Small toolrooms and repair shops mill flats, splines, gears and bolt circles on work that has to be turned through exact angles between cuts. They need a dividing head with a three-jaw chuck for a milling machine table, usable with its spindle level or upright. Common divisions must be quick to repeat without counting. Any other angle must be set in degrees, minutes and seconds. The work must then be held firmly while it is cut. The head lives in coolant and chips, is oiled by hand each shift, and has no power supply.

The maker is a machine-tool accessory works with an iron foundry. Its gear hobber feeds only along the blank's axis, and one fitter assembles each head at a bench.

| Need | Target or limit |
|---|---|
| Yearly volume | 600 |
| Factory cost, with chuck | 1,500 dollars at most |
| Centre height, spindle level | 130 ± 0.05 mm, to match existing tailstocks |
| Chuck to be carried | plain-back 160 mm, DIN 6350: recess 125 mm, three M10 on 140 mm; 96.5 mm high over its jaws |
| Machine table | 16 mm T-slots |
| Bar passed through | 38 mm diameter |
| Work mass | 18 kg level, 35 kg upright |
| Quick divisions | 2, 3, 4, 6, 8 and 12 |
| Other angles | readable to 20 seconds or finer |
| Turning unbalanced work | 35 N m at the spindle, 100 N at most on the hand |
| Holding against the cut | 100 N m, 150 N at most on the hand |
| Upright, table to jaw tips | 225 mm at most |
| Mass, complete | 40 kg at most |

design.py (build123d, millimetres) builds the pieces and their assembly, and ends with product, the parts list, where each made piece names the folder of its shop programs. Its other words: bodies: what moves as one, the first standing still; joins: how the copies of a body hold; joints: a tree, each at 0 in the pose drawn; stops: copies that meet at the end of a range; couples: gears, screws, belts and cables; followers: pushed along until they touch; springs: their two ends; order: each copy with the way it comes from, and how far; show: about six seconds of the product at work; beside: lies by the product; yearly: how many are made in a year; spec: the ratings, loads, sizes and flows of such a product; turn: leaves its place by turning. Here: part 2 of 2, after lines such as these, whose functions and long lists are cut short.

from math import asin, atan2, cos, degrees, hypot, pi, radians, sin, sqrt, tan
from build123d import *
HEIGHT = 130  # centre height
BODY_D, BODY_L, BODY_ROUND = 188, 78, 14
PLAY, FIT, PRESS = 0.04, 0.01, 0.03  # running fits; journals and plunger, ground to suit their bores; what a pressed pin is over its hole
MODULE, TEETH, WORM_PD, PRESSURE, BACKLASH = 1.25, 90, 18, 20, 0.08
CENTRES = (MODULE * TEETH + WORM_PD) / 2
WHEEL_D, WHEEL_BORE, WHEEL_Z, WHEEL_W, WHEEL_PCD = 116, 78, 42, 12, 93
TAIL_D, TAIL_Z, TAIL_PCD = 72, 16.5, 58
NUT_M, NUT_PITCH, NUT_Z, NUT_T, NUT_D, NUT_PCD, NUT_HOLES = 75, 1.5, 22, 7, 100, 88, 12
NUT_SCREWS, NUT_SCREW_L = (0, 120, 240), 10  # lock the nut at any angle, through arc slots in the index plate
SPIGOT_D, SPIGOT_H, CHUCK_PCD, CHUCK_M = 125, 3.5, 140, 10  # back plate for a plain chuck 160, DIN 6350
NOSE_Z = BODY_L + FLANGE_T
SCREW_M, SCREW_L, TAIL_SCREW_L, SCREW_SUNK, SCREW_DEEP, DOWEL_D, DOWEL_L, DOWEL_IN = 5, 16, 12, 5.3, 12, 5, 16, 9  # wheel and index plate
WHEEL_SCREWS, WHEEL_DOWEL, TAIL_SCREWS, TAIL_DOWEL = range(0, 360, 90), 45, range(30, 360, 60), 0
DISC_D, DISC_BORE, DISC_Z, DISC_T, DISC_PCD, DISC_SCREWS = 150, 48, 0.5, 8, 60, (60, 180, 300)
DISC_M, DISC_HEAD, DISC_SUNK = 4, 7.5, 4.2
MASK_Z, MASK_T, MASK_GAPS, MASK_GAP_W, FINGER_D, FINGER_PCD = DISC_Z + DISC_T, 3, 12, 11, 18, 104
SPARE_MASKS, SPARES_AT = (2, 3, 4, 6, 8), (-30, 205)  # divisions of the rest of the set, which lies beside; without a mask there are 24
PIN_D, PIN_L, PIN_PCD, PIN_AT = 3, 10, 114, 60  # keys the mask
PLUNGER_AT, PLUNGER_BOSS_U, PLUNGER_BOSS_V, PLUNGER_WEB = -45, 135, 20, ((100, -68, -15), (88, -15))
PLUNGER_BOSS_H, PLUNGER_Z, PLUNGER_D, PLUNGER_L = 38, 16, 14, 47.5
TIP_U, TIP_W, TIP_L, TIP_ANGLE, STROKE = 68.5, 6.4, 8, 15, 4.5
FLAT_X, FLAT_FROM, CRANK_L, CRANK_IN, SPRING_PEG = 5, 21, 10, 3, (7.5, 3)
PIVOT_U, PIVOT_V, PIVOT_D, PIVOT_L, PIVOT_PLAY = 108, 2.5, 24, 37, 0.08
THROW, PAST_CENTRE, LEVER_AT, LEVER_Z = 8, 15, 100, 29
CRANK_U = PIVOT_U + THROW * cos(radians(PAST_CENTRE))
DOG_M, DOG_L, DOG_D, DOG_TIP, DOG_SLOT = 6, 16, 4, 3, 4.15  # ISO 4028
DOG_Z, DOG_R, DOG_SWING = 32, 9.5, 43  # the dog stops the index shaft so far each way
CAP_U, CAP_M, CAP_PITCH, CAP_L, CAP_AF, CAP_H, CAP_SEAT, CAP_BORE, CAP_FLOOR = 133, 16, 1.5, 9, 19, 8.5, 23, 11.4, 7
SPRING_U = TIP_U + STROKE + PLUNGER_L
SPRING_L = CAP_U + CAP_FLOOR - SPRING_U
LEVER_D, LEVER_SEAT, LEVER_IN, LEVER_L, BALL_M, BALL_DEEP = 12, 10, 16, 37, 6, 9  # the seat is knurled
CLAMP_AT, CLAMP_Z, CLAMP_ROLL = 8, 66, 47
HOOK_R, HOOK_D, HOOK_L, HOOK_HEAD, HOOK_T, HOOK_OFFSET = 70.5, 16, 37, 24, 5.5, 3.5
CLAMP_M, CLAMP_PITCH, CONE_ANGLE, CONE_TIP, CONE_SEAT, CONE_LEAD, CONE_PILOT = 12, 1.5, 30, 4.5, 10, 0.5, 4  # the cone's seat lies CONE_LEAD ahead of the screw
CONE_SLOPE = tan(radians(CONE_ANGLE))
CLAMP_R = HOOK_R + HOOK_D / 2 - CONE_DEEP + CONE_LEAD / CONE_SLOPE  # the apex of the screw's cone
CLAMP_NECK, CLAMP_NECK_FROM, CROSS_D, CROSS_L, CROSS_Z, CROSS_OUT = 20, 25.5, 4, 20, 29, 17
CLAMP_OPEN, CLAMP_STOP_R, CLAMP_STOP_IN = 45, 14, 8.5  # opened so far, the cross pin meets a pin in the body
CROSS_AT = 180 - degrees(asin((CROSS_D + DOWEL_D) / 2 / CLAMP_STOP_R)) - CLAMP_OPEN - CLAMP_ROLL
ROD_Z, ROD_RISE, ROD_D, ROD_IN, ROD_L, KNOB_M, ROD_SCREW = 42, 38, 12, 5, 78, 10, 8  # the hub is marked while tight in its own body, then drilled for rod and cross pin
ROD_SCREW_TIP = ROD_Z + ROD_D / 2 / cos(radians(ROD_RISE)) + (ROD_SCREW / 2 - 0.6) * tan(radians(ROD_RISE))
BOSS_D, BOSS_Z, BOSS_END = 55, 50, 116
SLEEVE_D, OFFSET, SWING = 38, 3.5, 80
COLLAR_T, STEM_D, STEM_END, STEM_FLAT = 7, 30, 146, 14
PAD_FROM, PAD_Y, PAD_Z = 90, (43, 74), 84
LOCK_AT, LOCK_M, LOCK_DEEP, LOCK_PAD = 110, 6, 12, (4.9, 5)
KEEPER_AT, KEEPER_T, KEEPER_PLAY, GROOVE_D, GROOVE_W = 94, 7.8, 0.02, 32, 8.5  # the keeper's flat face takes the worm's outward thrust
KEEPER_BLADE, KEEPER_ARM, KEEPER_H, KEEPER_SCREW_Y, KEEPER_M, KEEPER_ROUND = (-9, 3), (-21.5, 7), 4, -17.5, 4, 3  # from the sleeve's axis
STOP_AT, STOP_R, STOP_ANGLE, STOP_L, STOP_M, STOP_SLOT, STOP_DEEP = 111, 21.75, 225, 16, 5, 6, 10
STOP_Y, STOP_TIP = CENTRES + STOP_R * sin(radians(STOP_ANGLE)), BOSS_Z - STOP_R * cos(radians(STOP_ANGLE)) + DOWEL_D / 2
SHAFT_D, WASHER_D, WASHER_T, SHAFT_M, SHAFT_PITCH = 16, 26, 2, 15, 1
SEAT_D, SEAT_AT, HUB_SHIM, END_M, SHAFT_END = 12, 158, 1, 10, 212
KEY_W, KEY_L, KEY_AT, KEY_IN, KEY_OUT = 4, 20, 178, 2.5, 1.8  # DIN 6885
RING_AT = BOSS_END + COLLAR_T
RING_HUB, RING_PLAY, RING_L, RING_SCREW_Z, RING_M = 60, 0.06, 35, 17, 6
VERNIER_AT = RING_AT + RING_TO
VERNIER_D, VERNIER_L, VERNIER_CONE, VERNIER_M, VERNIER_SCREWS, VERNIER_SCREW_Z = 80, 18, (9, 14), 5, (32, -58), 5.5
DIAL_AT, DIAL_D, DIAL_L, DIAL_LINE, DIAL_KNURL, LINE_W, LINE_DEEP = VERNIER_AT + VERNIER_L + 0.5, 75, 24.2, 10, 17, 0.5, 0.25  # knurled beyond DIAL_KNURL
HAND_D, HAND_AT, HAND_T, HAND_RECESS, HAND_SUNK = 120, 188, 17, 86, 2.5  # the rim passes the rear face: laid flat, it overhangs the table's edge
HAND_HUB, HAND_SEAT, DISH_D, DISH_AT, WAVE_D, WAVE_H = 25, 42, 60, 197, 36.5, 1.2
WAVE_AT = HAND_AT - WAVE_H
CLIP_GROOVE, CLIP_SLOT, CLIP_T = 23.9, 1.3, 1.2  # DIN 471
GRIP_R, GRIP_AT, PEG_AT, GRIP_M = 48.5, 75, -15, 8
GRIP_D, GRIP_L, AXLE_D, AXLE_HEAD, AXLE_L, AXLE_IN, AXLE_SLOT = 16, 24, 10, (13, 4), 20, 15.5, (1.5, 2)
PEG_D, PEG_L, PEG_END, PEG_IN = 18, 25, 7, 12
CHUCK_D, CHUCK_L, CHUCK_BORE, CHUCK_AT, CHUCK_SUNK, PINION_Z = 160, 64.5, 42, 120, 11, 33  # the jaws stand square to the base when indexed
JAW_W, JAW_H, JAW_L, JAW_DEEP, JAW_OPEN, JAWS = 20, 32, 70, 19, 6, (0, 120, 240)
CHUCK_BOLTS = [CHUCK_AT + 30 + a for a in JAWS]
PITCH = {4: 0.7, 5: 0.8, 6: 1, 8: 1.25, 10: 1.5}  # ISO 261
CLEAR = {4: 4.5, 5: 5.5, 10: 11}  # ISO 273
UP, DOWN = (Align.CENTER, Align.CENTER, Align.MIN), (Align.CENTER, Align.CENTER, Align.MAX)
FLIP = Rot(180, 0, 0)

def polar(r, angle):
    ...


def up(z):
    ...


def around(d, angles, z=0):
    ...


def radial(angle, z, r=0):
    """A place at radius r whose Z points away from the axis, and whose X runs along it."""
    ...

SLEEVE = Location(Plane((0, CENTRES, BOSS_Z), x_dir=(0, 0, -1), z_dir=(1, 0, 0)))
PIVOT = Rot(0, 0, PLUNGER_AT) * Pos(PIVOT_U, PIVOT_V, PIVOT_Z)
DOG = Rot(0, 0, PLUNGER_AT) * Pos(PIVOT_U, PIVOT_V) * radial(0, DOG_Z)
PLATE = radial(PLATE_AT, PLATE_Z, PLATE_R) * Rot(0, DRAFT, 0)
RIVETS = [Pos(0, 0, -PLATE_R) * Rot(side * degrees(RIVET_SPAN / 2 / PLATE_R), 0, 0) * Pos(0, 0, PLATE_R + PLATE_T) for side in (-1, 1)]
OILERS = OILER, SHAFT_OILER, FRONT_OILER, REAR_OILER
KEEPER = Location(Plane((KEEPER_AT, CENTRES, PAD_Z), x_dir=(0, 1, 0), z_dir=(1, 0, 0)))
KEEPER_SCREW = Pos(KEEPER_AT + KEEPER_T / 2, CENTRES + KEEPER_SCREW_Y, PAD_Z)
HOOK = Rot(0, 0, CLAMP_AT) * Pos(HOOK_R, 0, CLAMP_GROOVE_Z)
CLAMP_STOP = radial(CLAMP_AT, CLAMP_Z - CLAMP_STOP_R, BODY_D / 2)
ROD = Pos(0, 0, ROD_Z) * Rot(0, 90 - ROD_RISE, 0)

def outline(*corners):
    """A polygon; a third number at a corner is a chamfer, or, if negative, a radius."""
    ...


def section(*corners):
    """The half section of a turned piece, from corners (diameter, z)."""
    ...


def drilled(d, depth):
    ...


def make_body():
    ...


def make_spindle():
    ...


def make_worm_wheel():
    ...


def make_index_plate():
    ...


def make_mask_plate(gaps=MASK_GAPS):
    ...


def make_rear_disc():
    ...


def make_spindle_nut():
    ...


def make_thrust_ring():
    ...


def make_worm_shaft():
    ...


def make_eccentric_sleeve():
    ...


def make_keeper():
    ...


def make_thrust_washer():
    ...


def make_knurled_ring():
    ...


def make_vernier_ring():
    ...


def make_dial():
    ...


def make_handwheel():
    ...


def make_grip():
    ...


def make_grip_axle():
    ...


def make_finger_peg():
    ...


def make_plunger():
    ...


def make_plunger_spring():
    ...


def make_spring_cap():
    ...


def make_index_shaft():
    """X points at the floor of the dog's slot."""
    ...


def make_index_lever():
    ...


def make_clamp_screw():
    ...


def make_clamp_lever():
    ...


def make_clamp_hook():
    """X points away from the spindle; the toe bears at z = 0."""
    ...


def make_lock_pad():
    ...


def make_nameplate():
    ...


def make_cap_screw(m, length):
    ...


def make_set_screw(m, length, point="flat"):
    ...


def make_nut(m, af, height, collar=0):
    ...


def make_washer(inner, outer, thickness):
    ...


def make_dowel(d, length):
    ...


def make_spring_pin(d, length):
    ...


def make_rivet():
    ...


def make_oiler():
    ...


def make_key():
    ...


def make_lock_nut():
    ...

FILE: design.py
def make_wave_washer():
    wave = (WAVE_H - 0.4) / 2
    rim = lambda r: Edge.make_spline([(*polar(r, a), wave + wave * cos(radians(3 * a))) for a in range(0, 360, 10)], periodic=True)
    with BuildPart() as washer:
        extrude(Face.make_surface_from_curves(rim(12.65), rim(17.5)), 0.4, dir=(0, 0, 1))
    return washer.part


def make_circlip():
    with BuildPart() as clip:
        with BuildSketch():
            with Locations((0, 0.6)):
                Circle(CLIP_GROOVE / 2 + 2.4)
            with Locations((0, -12)):
                Rectangle(12.2, 7.5)
                Rectangle(4.2, 12, mode=Mode.SUBTRACT)
            Circle(CLIP_GROOVE / 2, mode=Mode.SUBTRACT)
            with Locations((-4.1, -13.7), (4.1, -13.7)):
                Circle(1, mode=Mode.SUBTRACT)
        extrude(amount=CLIP_T)
    return clip.part


def make_ball_knob():
    with BuildPart() as knob:
        with Locations((0, 0, 8)):
            Sphere(10)
        split(bisect_by=Plane.XY)
        Cylinder(BALL_M / 2, BALL_DEEP, align=UP, mode=Mode.SUBTRACT)
    return knob.part


def make_taper_knob():
    with BuildPart() as knob:
        revolve(section((KNOB_M, 0), (21, 0, -1), (28, 42, -7), (0, 42), (0, 20), (KNOB_M, 20)), Axis.Z)
    return knob.part


def make_lock_lever():
    with BuildPart() as lever:
        for x, z, width, height in ((0, 14, 8.6, 7), (13.5, 17, 7.6, 6), (29, 24, 9, 6), (45, 27, 9.5, 5.6)):
            with BuildSketch(Plane((x, 0, z), x_dir=(0, 1, 0), z_dir=(1, 0, 0))):
                Ellipse(width / 2, height / 2)
        loft()
        revolve(section((0, -12), (LOCK_M, -12, 0.6), (LOCK_M, 0), (10, 0), (10, 4), (14, 4), (12.3, 20, -1), (0, 20)), Axis.Z)
    return lever.part


def jaw_slide(play, start, length):
    with BuildPart() as bar:
        with BuildSketch(Plane.YZ.offset(start)):
            with Locations((0, CHUCK_L)):
                Rectangle(JAW_W + 2 * play, JAW_DEEP + play, align=(Align.CENTER, Align.MAX))
            with Locations(*[(side * JAW_W / 2, CHUCK_L - 0.4 * JAW_DEEP) for side in (-1, 1)]):
                Rectangle(7.2 - 2 * play, 6.6 - 2 * play, mode=Mode.SUBTRACT)
        extrude(amount=length)
    return bar.part


def make_chuck_body():
    with BuildPart() as chuck:
        revolve(section((CHUCK_BORE, 4), (SPIGOT_D, 4), (SPIGOT_D, 0, 0.5), (CHUCK_D, 0), (CHUCK_D, CHUCK_L, 1), (CHUCK_BORE, CHUCK_L)), Axis.Z)
        with PolarLocations(0, 3):
            add(jaw_slide(0.1, 0, CHUCK_D), mode=Mode.SUBTRACT)
        with Locations(*around(CHUCK_PCD, [a - CHUCK_AT for a in CHUCK_BOLTS], CHUCK_L)):
            CounterBoreHole(CLEAR[CHUCK_M] / 2, 8.5, CHUCK_SUNK)
        with Locations(*[radial(a + 60, PINION_Z, CHUCK_D / 2) for a in JAWS]):  # pinions with their key squares
            drilled(22, 1.5)
            Box(11, 11, 16, align=DOWN, mode=Mode.SUBTRACT)
    return chuck.part


def make_chuck_jaw():
    with BuildPart() as jaw:
        add(jaw_slide(0, JAW_OPEN / 2, JAW_L))
        with Locations((JAW_OPEN / 2, 0, CHUCK_L)):
            for step in range(3):
                Box(JAW_L * (step + 1) / 3, JAW_W, JAW_H * (3 - step) / 3, align=(Align.MIN, Align.CENTER, Align.MIN))
        nose = [(JAW_OPEN / 2, 2.4), (JAW_OPEN / 2 + 5, JAW_W / 2 + 1), (CHUCK_D, JAW_W / 2 + 1)]
        extrude(outline(*nose, *[(x, -y) for x, y in nose[::-1]]), CHUCK_L + JAW_H, dir=(0, 0, 1), mode=Mode.INTERSECT)
    return jaw.part


# Places in the product
HEAD = Location(Plane((0, 0, HEIGHT), x_dir=(-1, 0, 0), z_dir=(0, 1, 0)))
BOSS = HEAD * SLEEVE
WORM = BOSS * Pos(OFFSET, 0)
GRIP, PEG = [WORM * place for place in around(2 * GRIP_R, (GRIP_AT, PEG_AT), HAND_AT + HAND_T)]
PLUNGER = HEAD * radial(PLUNGER_AT, PLUNGER_Z)
INDEX = HEAD * PIVOT
CRANK_PIN = INDEX * Pos(*polar(THROW, PAST_CENTRE), -CRANK_IN)
LEVER = INDEX * radial(LEVER_AT, LEVER_Z)
CLAMP = HEAD * radial(CLAMP_AT, CLAMP_Z, CLAMP_R) * Rot(0, 0, CLAMP_ROLL)
CROSS_PIN = CLAMP * radial(CROSS_AT, CROSS_Z, CROSS_OUT - CROSS_L)
LOCK = HEAD * Pos(LOCK_AT, CENTRES, BOSS_Z + (SLEEVE_D - PLAY) / 2)
SPARES = [Pos(*SPARES_AT, k * MASK_T) for k in range(len(SPARE_MASKS))]
CHUCK = HEAD * Pos(0, 0, NOSE_Z) * Rot(0, 0, CHUCK_AT)
RING_SCREW = WORM * radial(180, RING_AT + RING_SCREW_Z, STEM_FLAT + 20)
VERNIER_SCREW = [WORM * radial(a, VERNIER_AT + VERNIER_SCREW_Z, (RING_HUB - RING_PLAY) / 2 + 8) for a in VERNIER_SCREWS]


if __name__ == "__main__":
    screw, dowel = make_cap_screw(SCREW_M, SCREW_L), make_dowel(DOWEL_D, DOWEL_L)
    disc_screw, bolt, grub, jaw, rivet = make_cap_screw(DISC_M, 10), make_cap_screw(CHUCK_M, 65), make_set_screw(VERNIER_M, 8), make_chuck_jaw(), make_rivet()
    tail_screw, nut_screw, oiler = make_cap_screw(SCREW_M, TAIL_SCREW_L), make_cap_screw(SCREW_M, NUT_SCREW_L), make_oiler()
    assembly = Compound(children=[
        HEAD * make_body(),  # Body-1
        HEAD * PLATE * make_nameplate(),  # Nameplate-1
        *[HEAD * PLATE * place * rivet for place in RIVETS],  # Drive rivet
        *[HEAD * place * oiler for place in OILERS],  # Oiler
        HEAD * make_spindle(),  # Spindle-1
        HEAD * up(WHEEL_Z) * make_worm_wheel(),  # Worm wheel-1
        *[HEAD * place * FLIP * screw for place in around(WHEEL_PCD, WHEEL_SCREWS, WHEEL_Z + SCREW_SUNK)],  # Wheel screw
        HEAD * Pos(*polar(WHEEL_PCD / 2, WHEEL_DOWEL), WHEEL_Z + WHEEL_W + DOWEL_IN) * FLIP * dowel,  # Dowel-1
        HEAD * Pos(*polar(TAIL_PCD / 2, TAIL_DOWEL), TAIL_Z + DOWEL_IN) * FLIP * dowel,  # Dowel-2
        HEAD * up(NUT_Z + NUT_T) * make_thrust_ring(),  # Thrust ring-1
        HEAD * up(NUT_Z) * make_spindle_nut(),  # Spindle nut-1
        HEAD * up(MASK_Z) * make_index_plate(),  # Index plate-1
        *[HEAD * place * FLIP * tail_screw for place in around(TAIL_PCD, TAIL_SCREWS, MASK_Z + SCREW_SUNK)],  # Plate screw
        *[HEAD * place * FLIP * nut_screw for place in around(NUT_PCD, NUT_SCREWS, MASK_Z + MASK_T + SCREW_SUNK)],  # Nut screw
        HEAD * Pos(*polar(PIN_PCD / 2, PIN_AT), MASK_Z + 0.25) * make_spring_pin(PIN_D, PIN_L),  # Mask pin-1
        HEAD * up(MASK_Z) * make_mask_plate(),  # Mask plate-1
        SPARES[0] * make_mask_plate(SPARE_MASKS[0]),  # Mask for 2-1
        SPARES[1] * make_mask_plate(SPARE_MASKS[1]),  # Mask for 3-1
        SPARES[2] * make_mask_plate(SPARE_MASKS[2]),  # Mask for 4-1
        SPARES[3] * make_mask_plate(SPARE_MASKS[3]),  # Mask for 6-1
        SPARES[4] * make_mask_plate(SPARE_MASKS[4]),  # Mask for 8-1
        HEAD * up(DISC_Z) * make_rear_disc(),  # Rear disc-1
        *[HEAD * place * FLIP * disc_screw for place in around(DISC_PCD, DISC_SCREWS, DISC_Z + DISC_SUNK)],  # Disc screw
        PLUNGER * up(TIP_U + STROKE) * make_plunger(),  # Plunger-1
        PLUNGER * up(SPRING_U) * make_plunger_spring(),  # Plunger spring-1
        PLUNGER * up(CAP_U) * make_spring_cap(),  # Spring cap-1
        INDEX * Rot(0, 0, DOG_SWING) * make_index_shaft(),  # Index shaft-1
        CRANK_PIN * make_dowel(DOWEL_D, CRANK_L),  # Crank pin-1
        LEVER * make_index_lever(),  # Index lever-1
        LEVER * up(LEVER_L) * make_ball_knob(),  # Ball knob-1
        HEAD * DOG * up(DOG_R + DOG_L) * make_set_screw(DOG_M, DOG_L, "dog"),  # Dog screw-1
        HEAD * HOOK * make_clamp_hook(),  # Clamp hook-1
        CROSS_PIN * make_dowel(CROSS_D, CROSS_L),  # Cross pin-1
        CLAMP * make_clamp_screw(),  # Clamp screw-1
        CLAMP * ROD * make_clamp_lever(),  # Clamp lever-1
        CLAMP * ROD * up(ROD_L) * make_taper_knob(),  # Taper knob-1
        CLAMP * up(ROD_SCREW_TIP + 10) * make_cap_screw(ROD_SCREW, 10),  # Lever screw-1
        BOSS * make_eccentric_sleeve(),  # Eccentric sleeve-1
        BOSS * Pos(*polar(STOP_R, STOP_ANGLE), RING_AT - 0.5) * FLIP * make_dowel(DOWEL_D, STOP_L),  # Stop pin-1
        HEAD * CLAMP_STOP * up(-CLAMP_STOP_IN) * make_spring_pin(DOWEL_D, STOP_L),  # Clamp stop-1
        HEAD * Pos(STOP_AT, STOP_Y, STOP_TIP + 20) * make_set_screw(STOP_M, 20),  # Mesh screw-1
        HEAD * Pos(STOP_AT, STOP_Y, PAD_Z) * make_nut(STOP_M, 8, 2.5),  # Mesh nut-1
        HEAD * KEEPER * make_keeper(),  # Keeper-1
        HEAD * KEEPER_SCREW * up(KEEPER_H) * make_cap_screw(KEEPER_M, 10),  # Keeper screw-1
        LOCK * make_lock_pad(),  # Lock pad-1
        LOCK * up(LOCK_PAD[1] + 12) * Rot(0, 0, -100) * make_lock_lever(),  # Lock lever-1
        WORM * make_worm_shaft(),  # Worm shaft-1
        WORM * up(STEM_END) * make_thrust_washer(),  # Thrust washer-1
        WORM * up(STEM_END + WASHER_T + PLAY) * make_lock_nut(),  # Lock nut-1
        WORM * up(SEAT_AT) * make_washer(SEAT_D, 18, HUB_SHIM),  # Hub shim-1
        WORM * radial(0, KEY_AT, SEAT_D / 2 - KEY_IN) * make_key(),  # Key-1
        WORM * up(RING_AT) * make_knurled_ring(),  # Knurled ring-1
        RING_SCREW * make_set_screw(RING_M, 20),  # Ring screw-1
        WORM * up(VERNIER_AT) * make_vernier_ring(),  # Vernier ring-1
        *[place * grub for place in VERNIER_SCREW],  # Vernier screw
        WORM * make_handwheel(),  # Handwheel-1
        WORM * up(WAVE_AT) * make_wave_washer(),  # Wave washer-1
        WORM * up(DIAL_AT) * make_dial(),  # Dial-1
        WORM * up(DIAL_AT - CLIP_T) * make_circlip(),  # Circlip-1
        WORM * up(DISH_AT) * make_washer(10.5, 20, 2),  # Washer-1
        WORM * up(DISH_AT + 2) * make_nut(END_M, 16, 8.4, 3),  # Handwheel nut-1
        GRIP * make_grip_axle(),  # Grip axle-1
        GRIP * up(0.3) * make_grip(),  # Grip-1
        PEG * make_finger_peg(),  # Finger peg-1
        CHUCK * make_chuck_body(),  # Chuck body-1
        *[CHUCK * Rot(0, 0, a) * jaw for a in JAWS],  # Chuck jaw
        *[HEAD * place * bolt for place in around(CHUCK_PCD, CHUCK_BOLTS, NOSE_Z + CHUCK_L - CHUCK_SUNK)],  # Chuck bolt
    ])


def at(place):
    return list(place.position)


def way(place, sign=1):
    return list(Plane(place).z_dir * sign)


def copies(name, count):
    return [f"{name}-{k + 1}" for k in range(count)]


def put(names, place, travel, sign=1):
    return {"put": names if isinstance(names, list) else [names], "from": way(place, sign), "travel": travel}


def thread(male, d, start, end, pitch=None, place=Location()):
    return {"male": male, "d": d, "pitch": pitch or PITCH[d], "from": at(place * up(start)), "to": at(place * up(end))}


def made(name, material, finish, *threads, **more):
    return {name: {"folder": name.lower().replace(" ", "_"), "material": material, "finish": finish, **({"threads": list(threads)} if threads else {}), **more}}


def bought(name, sold_as, finish, material=None, *threads, **more):
    return {name: {"bought": sold_as, "finish": finish, **({"material": material} if material else {}), **({"threads": list(threads)} if threads else {}), **more}}


def joint(name, on, moves, place, kind="hinge", **more):
    return {"name": name, "type": kind, "on": on, "moves": moves, "at": at(place), "axis": way(place), **more}


FREE_CUTTING, BLACK, SATIN = "free-cutting steel 11SMnPb30", "blackened steel", "satin chrome"
CHUCK_NAME = "three-jaw chuck 160 with self-locking scroll, front mounting, recess 125, bore 42"
UNLOCK, LOCK_OUT = 60, 360 * LOCK_DEEP / PITCH[LOCK_M]  # the lock lever: free, and at its end
SPARE_NAMES = [f"Mask for {gaps}-1" for gaps in SPARE_MASKS]

product = {
    "name": "Indexing spacer 160 with worm drive and three-jaw chuck",
    "yearly": 600,
    "pieces": {
        **made("Body", "cast iron", "steel", thread(False, CLAMP_M, HOOK_R + HOOK_D / 2, BODY_D / 2 - 2, CLAMP_PITCH, radial(CLAMP_AT, CLAMP_Z)),
               inside="black paint"),
        **made("Spindle", "cast iron GJL-300", "steel", thread(True, NUT_M, NUT_Z, NUT_Z + NUT_T, NUT_PITCH)),
        **made("Worm wheel", "bronze CuAl10", "bronze"),
        **made("Index plate", "alloy steel 42CrMo4", "steel"),
        **made("Mask plate", "mild steel S235", BLACK),
        **{name: piece for gaps in SPARE_MASKS for name, piece in made(f"Mask for {gaps}", "mild steel S235", BLACK).items()},
        **made("Rear disc", "mild steel S235", "steel"),
        **made("Spindle nut", "steel C45", "steel", thread(False, NUT_M, 0, NUT_T, NUT_PITCH)),
        **made("Thrust ring", "phosphor bronze", "bronze"),
        **made("Worm shaft", "alloy steel 42CrMo4", "steel"),
        **made("Eccentric sleeve", "ductile iron GJS-600", BLACK),
        **made("Keeper", "mild steel S235", BLACK),
        **made("Thrust washer", "phosphor bronze", "bronze"),
        **made("Knurled ring", FREE_CUTTING, BLACK),
        **made("Vernier ring", FREE_CUTTING, SATIN),
        **made("Dial", FREE_CUTTING, SATIN),
        **made("Handwheel", "cast iron", SATIN),
        **made("Grip", FREE_CUTTING, SATIN),
        **made("Grip axle", FREE_CUTTING, "brass", thread(True, GRIP_M, -AXLE_IN, 0)),
        **made("Finger peg", FREE_CUTTING, SATIN, thread(True, GRIP_M, -PEG_IN, 0)),
        **made("Plunger", "alloy steel 42CrMo4", "steel"),
        **made("Plunger spring", "spring steel", "steel"),
        **made("Spring cap", FREE_CUTTING, BLACK, thread(True, CAP_M, -CAP_L, 0, CAP_PITCH)),
        **made("Index shaft", "steel C45", BLACK),
        **made("Index lever", FREE_CUTTING, SATIN),
        **made("Clamp screw", "steel C45", "nickel", thread(True, CLAMP_M, CLAMP_M / 2 / CONE_SLOPE, CLAMP_NECK_FROM, CLAMP_PITCH)),
        **made("Clamp lever", "steel C45", SATIN),
        **made("Clamp hook", "alloy steel 42CrMo4", "steel"),
        **made("Lock pad", "brass C360", "brass"),
        **made("Nameplate", "aluminium 1050-H14", "aluminium"),
        **bought("Chuck body", CHUCK_NAME, "steel", "cast iron", grams=7070),
        **bought("Chuck jaw", CHUCK_NAME, "steel", "hardened steel", grams=324),
        **bought("Chuck bolt", "ISO4762 M10x65", BLACK),
        **bought("Wheel screw", "ISO4762 M5x16", BLACK),
        **bought("Plate screw", "ISO4762 M5x12", BLACK),
        **bought("Nut screw", "ISO4762 M5x10", BLACK),
        **bought("Disc screw", "ISO4762 M4x10", BLACK),
        **bought("Lever screw", "ISO4762 M8x10", BLACK),
        **bought("Mesh screw", "ISO4026 M5x20", BLACK),
        **bought("Ring screw", "ISO4026 M6x20", BLACK),
        **bought("Vernier screw", "ISO4026 M5x8", BLACK),
        **bought("Dog screw", "dog point set screw ISO 4028 M6 x 16, 45H, with locking patch", BLACK, "hardened steel", thread(True, DOG_M, DOG_TIP - DOG_L, 0)),
        **bought("Keeper screw", "ISO4762 M4x10", BLACK),
        **bought("Mesh nut", "ISO4035 M5", BLACK),
        **bought("Handwheel nut", "ISO7040 M10", "zinc steel"),
        **bought("Washer", "ISO7089 M10", "zinc steel"),
        **bought("Hub shim", "shim ring 12 x 18 x 1, steel, DIN 988", "steel", "spring steel"),
        **bought("Dowel", "ISO2338 5x16", "steel"),
        **bought("Crank pin", "hardened dowel pin 5 m6 x 10, steel, ISO 8734", "steel", "hardened steel"),
        **bought("Mask pin", "slotted spring pin ISO 8752 3 x 10, heavy duty, 6.32 kN", "oiled spring steel", "spring steel", flexible=True),
        **bought("Clamp stop", "slotted spring pin ISO 8752 5 x 16, heavy duty, 17.54 kN", "oiled spring steel", "spring steel"),
        **bought("Cross pin", "hardened dowel pin 4 m6 x 20, steel, ISO 8734", "steel", "hardened steel"),
        **bought("Stop pin", "hardened dowel pin 5 m6 x 16, steel, ISO 8734", "steel", "hardened steel"),
        **bought("Key", "parallel key DIN6885 A 4 x 4 x 20, steel C45", "steel", "steel C45"),
        **bought("Lock nut", "precision lock nut M15 x 1, 25 x 8, radial screws", BLACK, "alloy steel 42CrMo4", thread(False, SHAFT_M, 0, 8, SHAFT_PITCH)),
        **bought("Wave washer", "wave spring washer 25 x 35 x 0.4, for 25 mm shaft, 60 N", "steel", "spring steel", flexible=True),
        **bought("Circlip", "shaft circlip DIN 471 25 x 1.2, groove 23.9 x 1.3", BLACK, "spring steel"),
        **bought("Lock lever", "adjustable clamping lever M6 x 12, lever 45 mm, zinc", "black paint", "zinc die casting", thread(True, LOCK_M, -12, 0), grams=36),
        **bought("Ball knob", "ball knob with brass insert 20 mm, M6, black", "black plastic", "phenolic plastic", thread(False, BALL_M, 0, BALL_DEEP), grams=8),
        **bought("Taper knob", "tapered lever knob with brass insert 28 x 42, M10, black", "black plastic", "phenolic plastic", thread(False, KNOB_M, 0, 18), grams=38),
        **bought("Drive rivet", "grooved pin 2 x 5, round head, brass-plated steel, ISO 8746", "brass", "mild steel"),
        **bought("Oiler", "press-in ball oiler 6 x 6, DIN 3410 F", BLACK, "steel"),
    },
    "bodies": {
        "frame": ["Body-1"],
        "spindle": ["Spindle-1", "Worm wheel-1", "Spindle nut-1", "Index plate-1", "Mask pin-1", "Mask plate-1", "Rear disc-1", "Chuck body-1", *copies("Dowel", 2),
                    *copies("Wheel screw", 4), *copies("Plate screw", 6), *copies("Nut screw", 3), *copies("Disc screw", 3), *copies("Chuck bolt", 3)],
        "sleeve": ["Eccentric sleeve-1", "Stop pin-1", "Knurled ring-1", "Ring screw-1", "Vernier ring-1", *copies("Vernier screw", 2)],
        "worm": ["Worm shaft-1", "Thrust washer-1", "Lock nut-1", "Hub shim-1", "Key-1", "Handwheel-1", "Wave washer-1", "Circlip-1", "Washer-1", "Handwheel nut-1", "Grip axle-1", "Finger peg-1"],  # the thrust washer floats
        "dial": ["Dial-1"],
        "grip": ["Grip-1"],
        "plunger": ["Plunger-1"],
        "index lever": ["Index shaft-1", "Crank pin-1", "Index lever-1", "Ball knob-1"],
        "clamp lever": ["Clamp screw-1", "Clamp lever-1", "Taper knob-1", "Lever screw-1", "Cross pin-1"],
        "lock lever": ["Lock lever-1"],
        **{f"jaw {k}": [f"Chuck jaw-{k}"] for k in (1, 2, 3)},
    },
    "joins": [[a, b, "press"] for a, b in (
        ("Drive rivet-1", "Body-1"), ("Drive rivet-2", "Body-1"), *[(name, "Body-1") for name in copies("Oiler", len(OILERS))], ("Dowel-1", "Worm wheel-1"),
        ("Mask pin-1", "Index plate-1"), ("Clamp stop-1", "Body-1"), ("Cross pin-1", "Clamp screw-1"),
        ("Stop pin-1", "Eccentric sleeve-1"), ("Crank pin-1", "Index shaft-1"), ("Index lever-1", "Index shaft-1"))]
             + [["Circlip-1", "Handwheel-1", "snap"]] + [[upper, lower, "rests"] for lower, upper in zip(SPARE_NAMES, SPARE_NAMES[1:])],
    "beside": SPARE_NAMES,
    "joints": [
        joint("clamp", "frame", "clamp lever", CLAMP, "screw", pitch=CLAMP_PITCH, range=[0, CLAMP_OPEN], holds_by=["Clamp screw-1", "Clamp hook-1"]),
        joint("lock", "frame", "lock lever", LOCK, "screw", pitch=PITCH[LOCK_M], range=[0, LOCK_OUT], comes_out=True, holds_by=["Lock lever-1", "Lock pad-1"]),
        joint("spindle", "frame", "spindle", HEAD * up(BOSS_Z - OFFSET), holds_by=["Clamp hook-1", "Spindle-1"]),
        joint("swing", "frame", "sleeve", BOSS * up(KEEPER_AT), range=[0, SWING], after={"lock": UNLOCK}, holds_by=["Lock pad-1", "Eccentric sleeve-1"]),
        joint("crank", "sleeve", "worm", WORM, after={"clamp": CLAMP_OPEN}),
        joint("zero", "worm", "dial", WORM * up(DIAL_AT + DIAL_L / 2), holds_by=["Wave washer-1", "Dial-1"]),
        joint("grip", "worm", "grip", GRIP * up(GRIP_L / 2)),
        joint("index", "frame", "index lever", INDEX, range=[-2 * DOG_SWING, 0], holds_by="hand"),  # at 0 the crank is past centre and the spring holds it on the dog
        joint("plunger", "frame", "plunger", PLUNGER * up(PIVOT_U), "slide", range=[-STROKE, THROW + PIVOT_U - CRANK_U]),
        *[joint(f"jaw {k + 1}", "spindle", f"jaw {k + 1}", CHUCK * radial(a, CHUCK_L), "slide", range=[1.5 - JAW_OPEN / 2, 29 - JAW_OPEN / 2], holds_by=[f"Chuck jaw-{k + 1}", "Chuck body-1"]) for k, a in enumerate(JAWS)],  # the scroll moves all three together
    ],
    "stops": [
        {"joint": "clamp", "at": CLAMP_OPEN, "between": ["Cross pin-1", "Clamp stop-1"]},
        {"joint": "swing", "at": 0, "between": ["Stop pin-1", "Mesh screw-1"]},
        {"joint": "swing", "at": SWING, "between": ["Stop pin-1", "Body-1"]},
        {"joint": "index", "at": 0, "between": ["Index shaft-1", "Dog screw-1"]},
        {"joint": "index", "at": -2 * DOG_SWING, "between": ["Index shaft-1", "Dog screw-1"]},
        {"joint": "plunger", "at": -STROKE, "between": ["Plunger-1", "Index plate-1"]},  # in an open notch; elsewhere the tip rides on the rim or the mask
    ],
    "followers": [{"joint": "plunger", "between": ["Plunger-1", "Crank pin-1", "Index plate-1"], "toward": -1}],
    "couples": [{"follows": "spindle", "drive": "crank", "ratio": 1 / TEETH, "between": ["Worm wheel-1", "Worm shaft-1"]}],  # only while the worm is swung in; swung out, the spindle turns freely
    "springs": [{"copy": "Plunger spring-1", "from": ["plunger", at(PLUNGER * up(SPRING_U))], "to": ["frame", at(PLUNGER * up(SPRING_U + SPRING_L))]}],
    "order": [
        {"put": ["Body-1"]},
        *[put(name, HEAD * place, 20) for name, place in zip(copies("Oiler", len(OILERS)), OILERS)],
        put("Clamp stop-1", HEAD * CLAMP_STOP, 20),
        put("Nameplate-1", HEAD * PLATE, 20),
        *[put(name, HEAD * PLATE * place, 15) for name, place in zip(copies("Drive rivet", 2), RIVETS)],
        {"group": "spindle", "steps": [{"put": ["Spindle-1"]}, put("Worm wheel-1", HEAD, 60, -1), put(copies("Dowel", 2), HEAD, 60, -1), put(copies("Wheel screw", 4), HEAD, 60, -1),
                                       put("Clamp hook-1", CLAMP, 30)]},
        put("@spindle", HEAD, 110),
        put("Thrust ring-1", HEAD, 40, -1),
        put("Spindle nut-1", HEAD, 40, -1),
        {"group": "index plate", "steps": [{"put": ["Index plate-1"]}, put("Mask pin-1", HEAD, 20, -1)]},
        put("@index plate", HEAD, 40, -1),
        put(copies("Plate screw", 6), HEAD, 40, -1),
        put(copies("Nut screw", 3), HEAD, 40, -1),
        put("Mask plate-1", HEAD, 30, -1),
        put("Rear disc-1", HEAD, 30, -1),
        put(copies("Disc screw", 3), HEAD, 30, -1),
        put("Plunger-1", PLUNGER, 70),
        {"group": "index lever", "steps": [{"put": ["Index shaft-1"]}, put("Crank pin-1", INDEX, 15, -1), put("Index lever-1", LEVER, 25), put("Ball knob-1", LEVER, 20)]},
        put("@index lever", INDEX, 90),
        put("Dog screw-1", HEAD * DOG, 25),
        put("Plunger spring-1", PLUNGER, 25),
        put("Spring cap-1", PLUNGER, 25),
        put("Clamp screw-1", CLAMP, 30),
        put("Cross pin-1", CROSS_PIN, 20),
        put("Clamp lever-1", CLAMP * ROD, 30),
        put("Lever screw-1", CLAMP, 15),
        put("Taper knob-1", CLAMP * ROD, 25),
        {"group": "worm", "steps": [{"put": ["Eccentric sleeve-1"]}, put("Stop pin-1", BOSS, 45), put("Worm shaft-1", WORM, 200, -1),
                                    put("Thrust washer-1", WORM, 70), put("Lock nut-1", WORM, 70), put("Hub shim-1", WORM, 60), put("Key-1", WORM * radial(0, 0), 15)]},
        {**put("@worm", BOSS, 150), "turn": {"at": at(BOSS), "axis": way(BOSS), "angle": SWING - 5}},
        put("Keeper-1", HEAD, 30),
        put(["Keeper screw-1", "Mesh screw-1", "Lock pad-1"], HEAD, 30),
        put("Mesh nut-1", HEAD, 20),
        put("Lock lever-1", HEAD, 25),
        put("Knurled ring-1", WORM, 95),
        put("Ring screw-1", RING_SCREW, 30),
        put("Vernier ring-1", WORM, 75),
        *[put(name, place, 15) for name, place in zip(copies("Vernier screw", 2), VERNIER_SCREW)],
        {"group": "handwheel", "steps": [{"put": ["Handwheel-1"]}, put("Wave washer-1", WORM, 40, -1), put("Dial-1", WORM, 40, -1), put("Circlip-1", WORM, 15, -1),
                                         put("Finger peg-1", WORM, 20), {"group": "grip", "steps": [{"put": ["Grip axle-1"]}, put("Grip-1", WORM, 50, -1)]}, put("@grip", WORM, 25)]},
        put("@handwheel", WORM, 60),
        put("Washer-1", WORM, 30),
        put("Handwheel nut-1", WORM, 30),
        put(["Chuck body-1", *copies("Chuck jaw", 3)], HEAD, 30),
        put(copies("Chuck bolt", 3), HEAD, 80),
        *[put(name, place, 20) for name, place in zip(SPARE_NAMES, SPARES)],
    ],
    "show": [
        {"move": {"clamp": CLAMP_OPEN}, "seconds": 0.5},
        {"move": {"crank": 360 * TEETH / MASK_GAPS}, "seconds": 3, "steady": True},
        {"move": {"index": -2 * DOG_SWING}, "seconds": 0.7},
        {"move": {"lock": UNLOCK}, "seconds": 0.4},
        {"move": {"swing": SWING}, "seconds": 0.8},
        {"move": {"clamp": 0, "lock": 0}, "seconds": 0.6},
    ],
    "spec": {
        "mates": [["Spindle-1", "back plate 160"]],
        "work": [{"drive": "crank", "by": "hand", "out": "spindle", "travel": 360 / TEETH, "newtons": 40000}],
        "loads": [{"on": "Chuck body-1", "newtons": 200}, {"joint": "spindle", "newton_metres": 40}],
    },
}
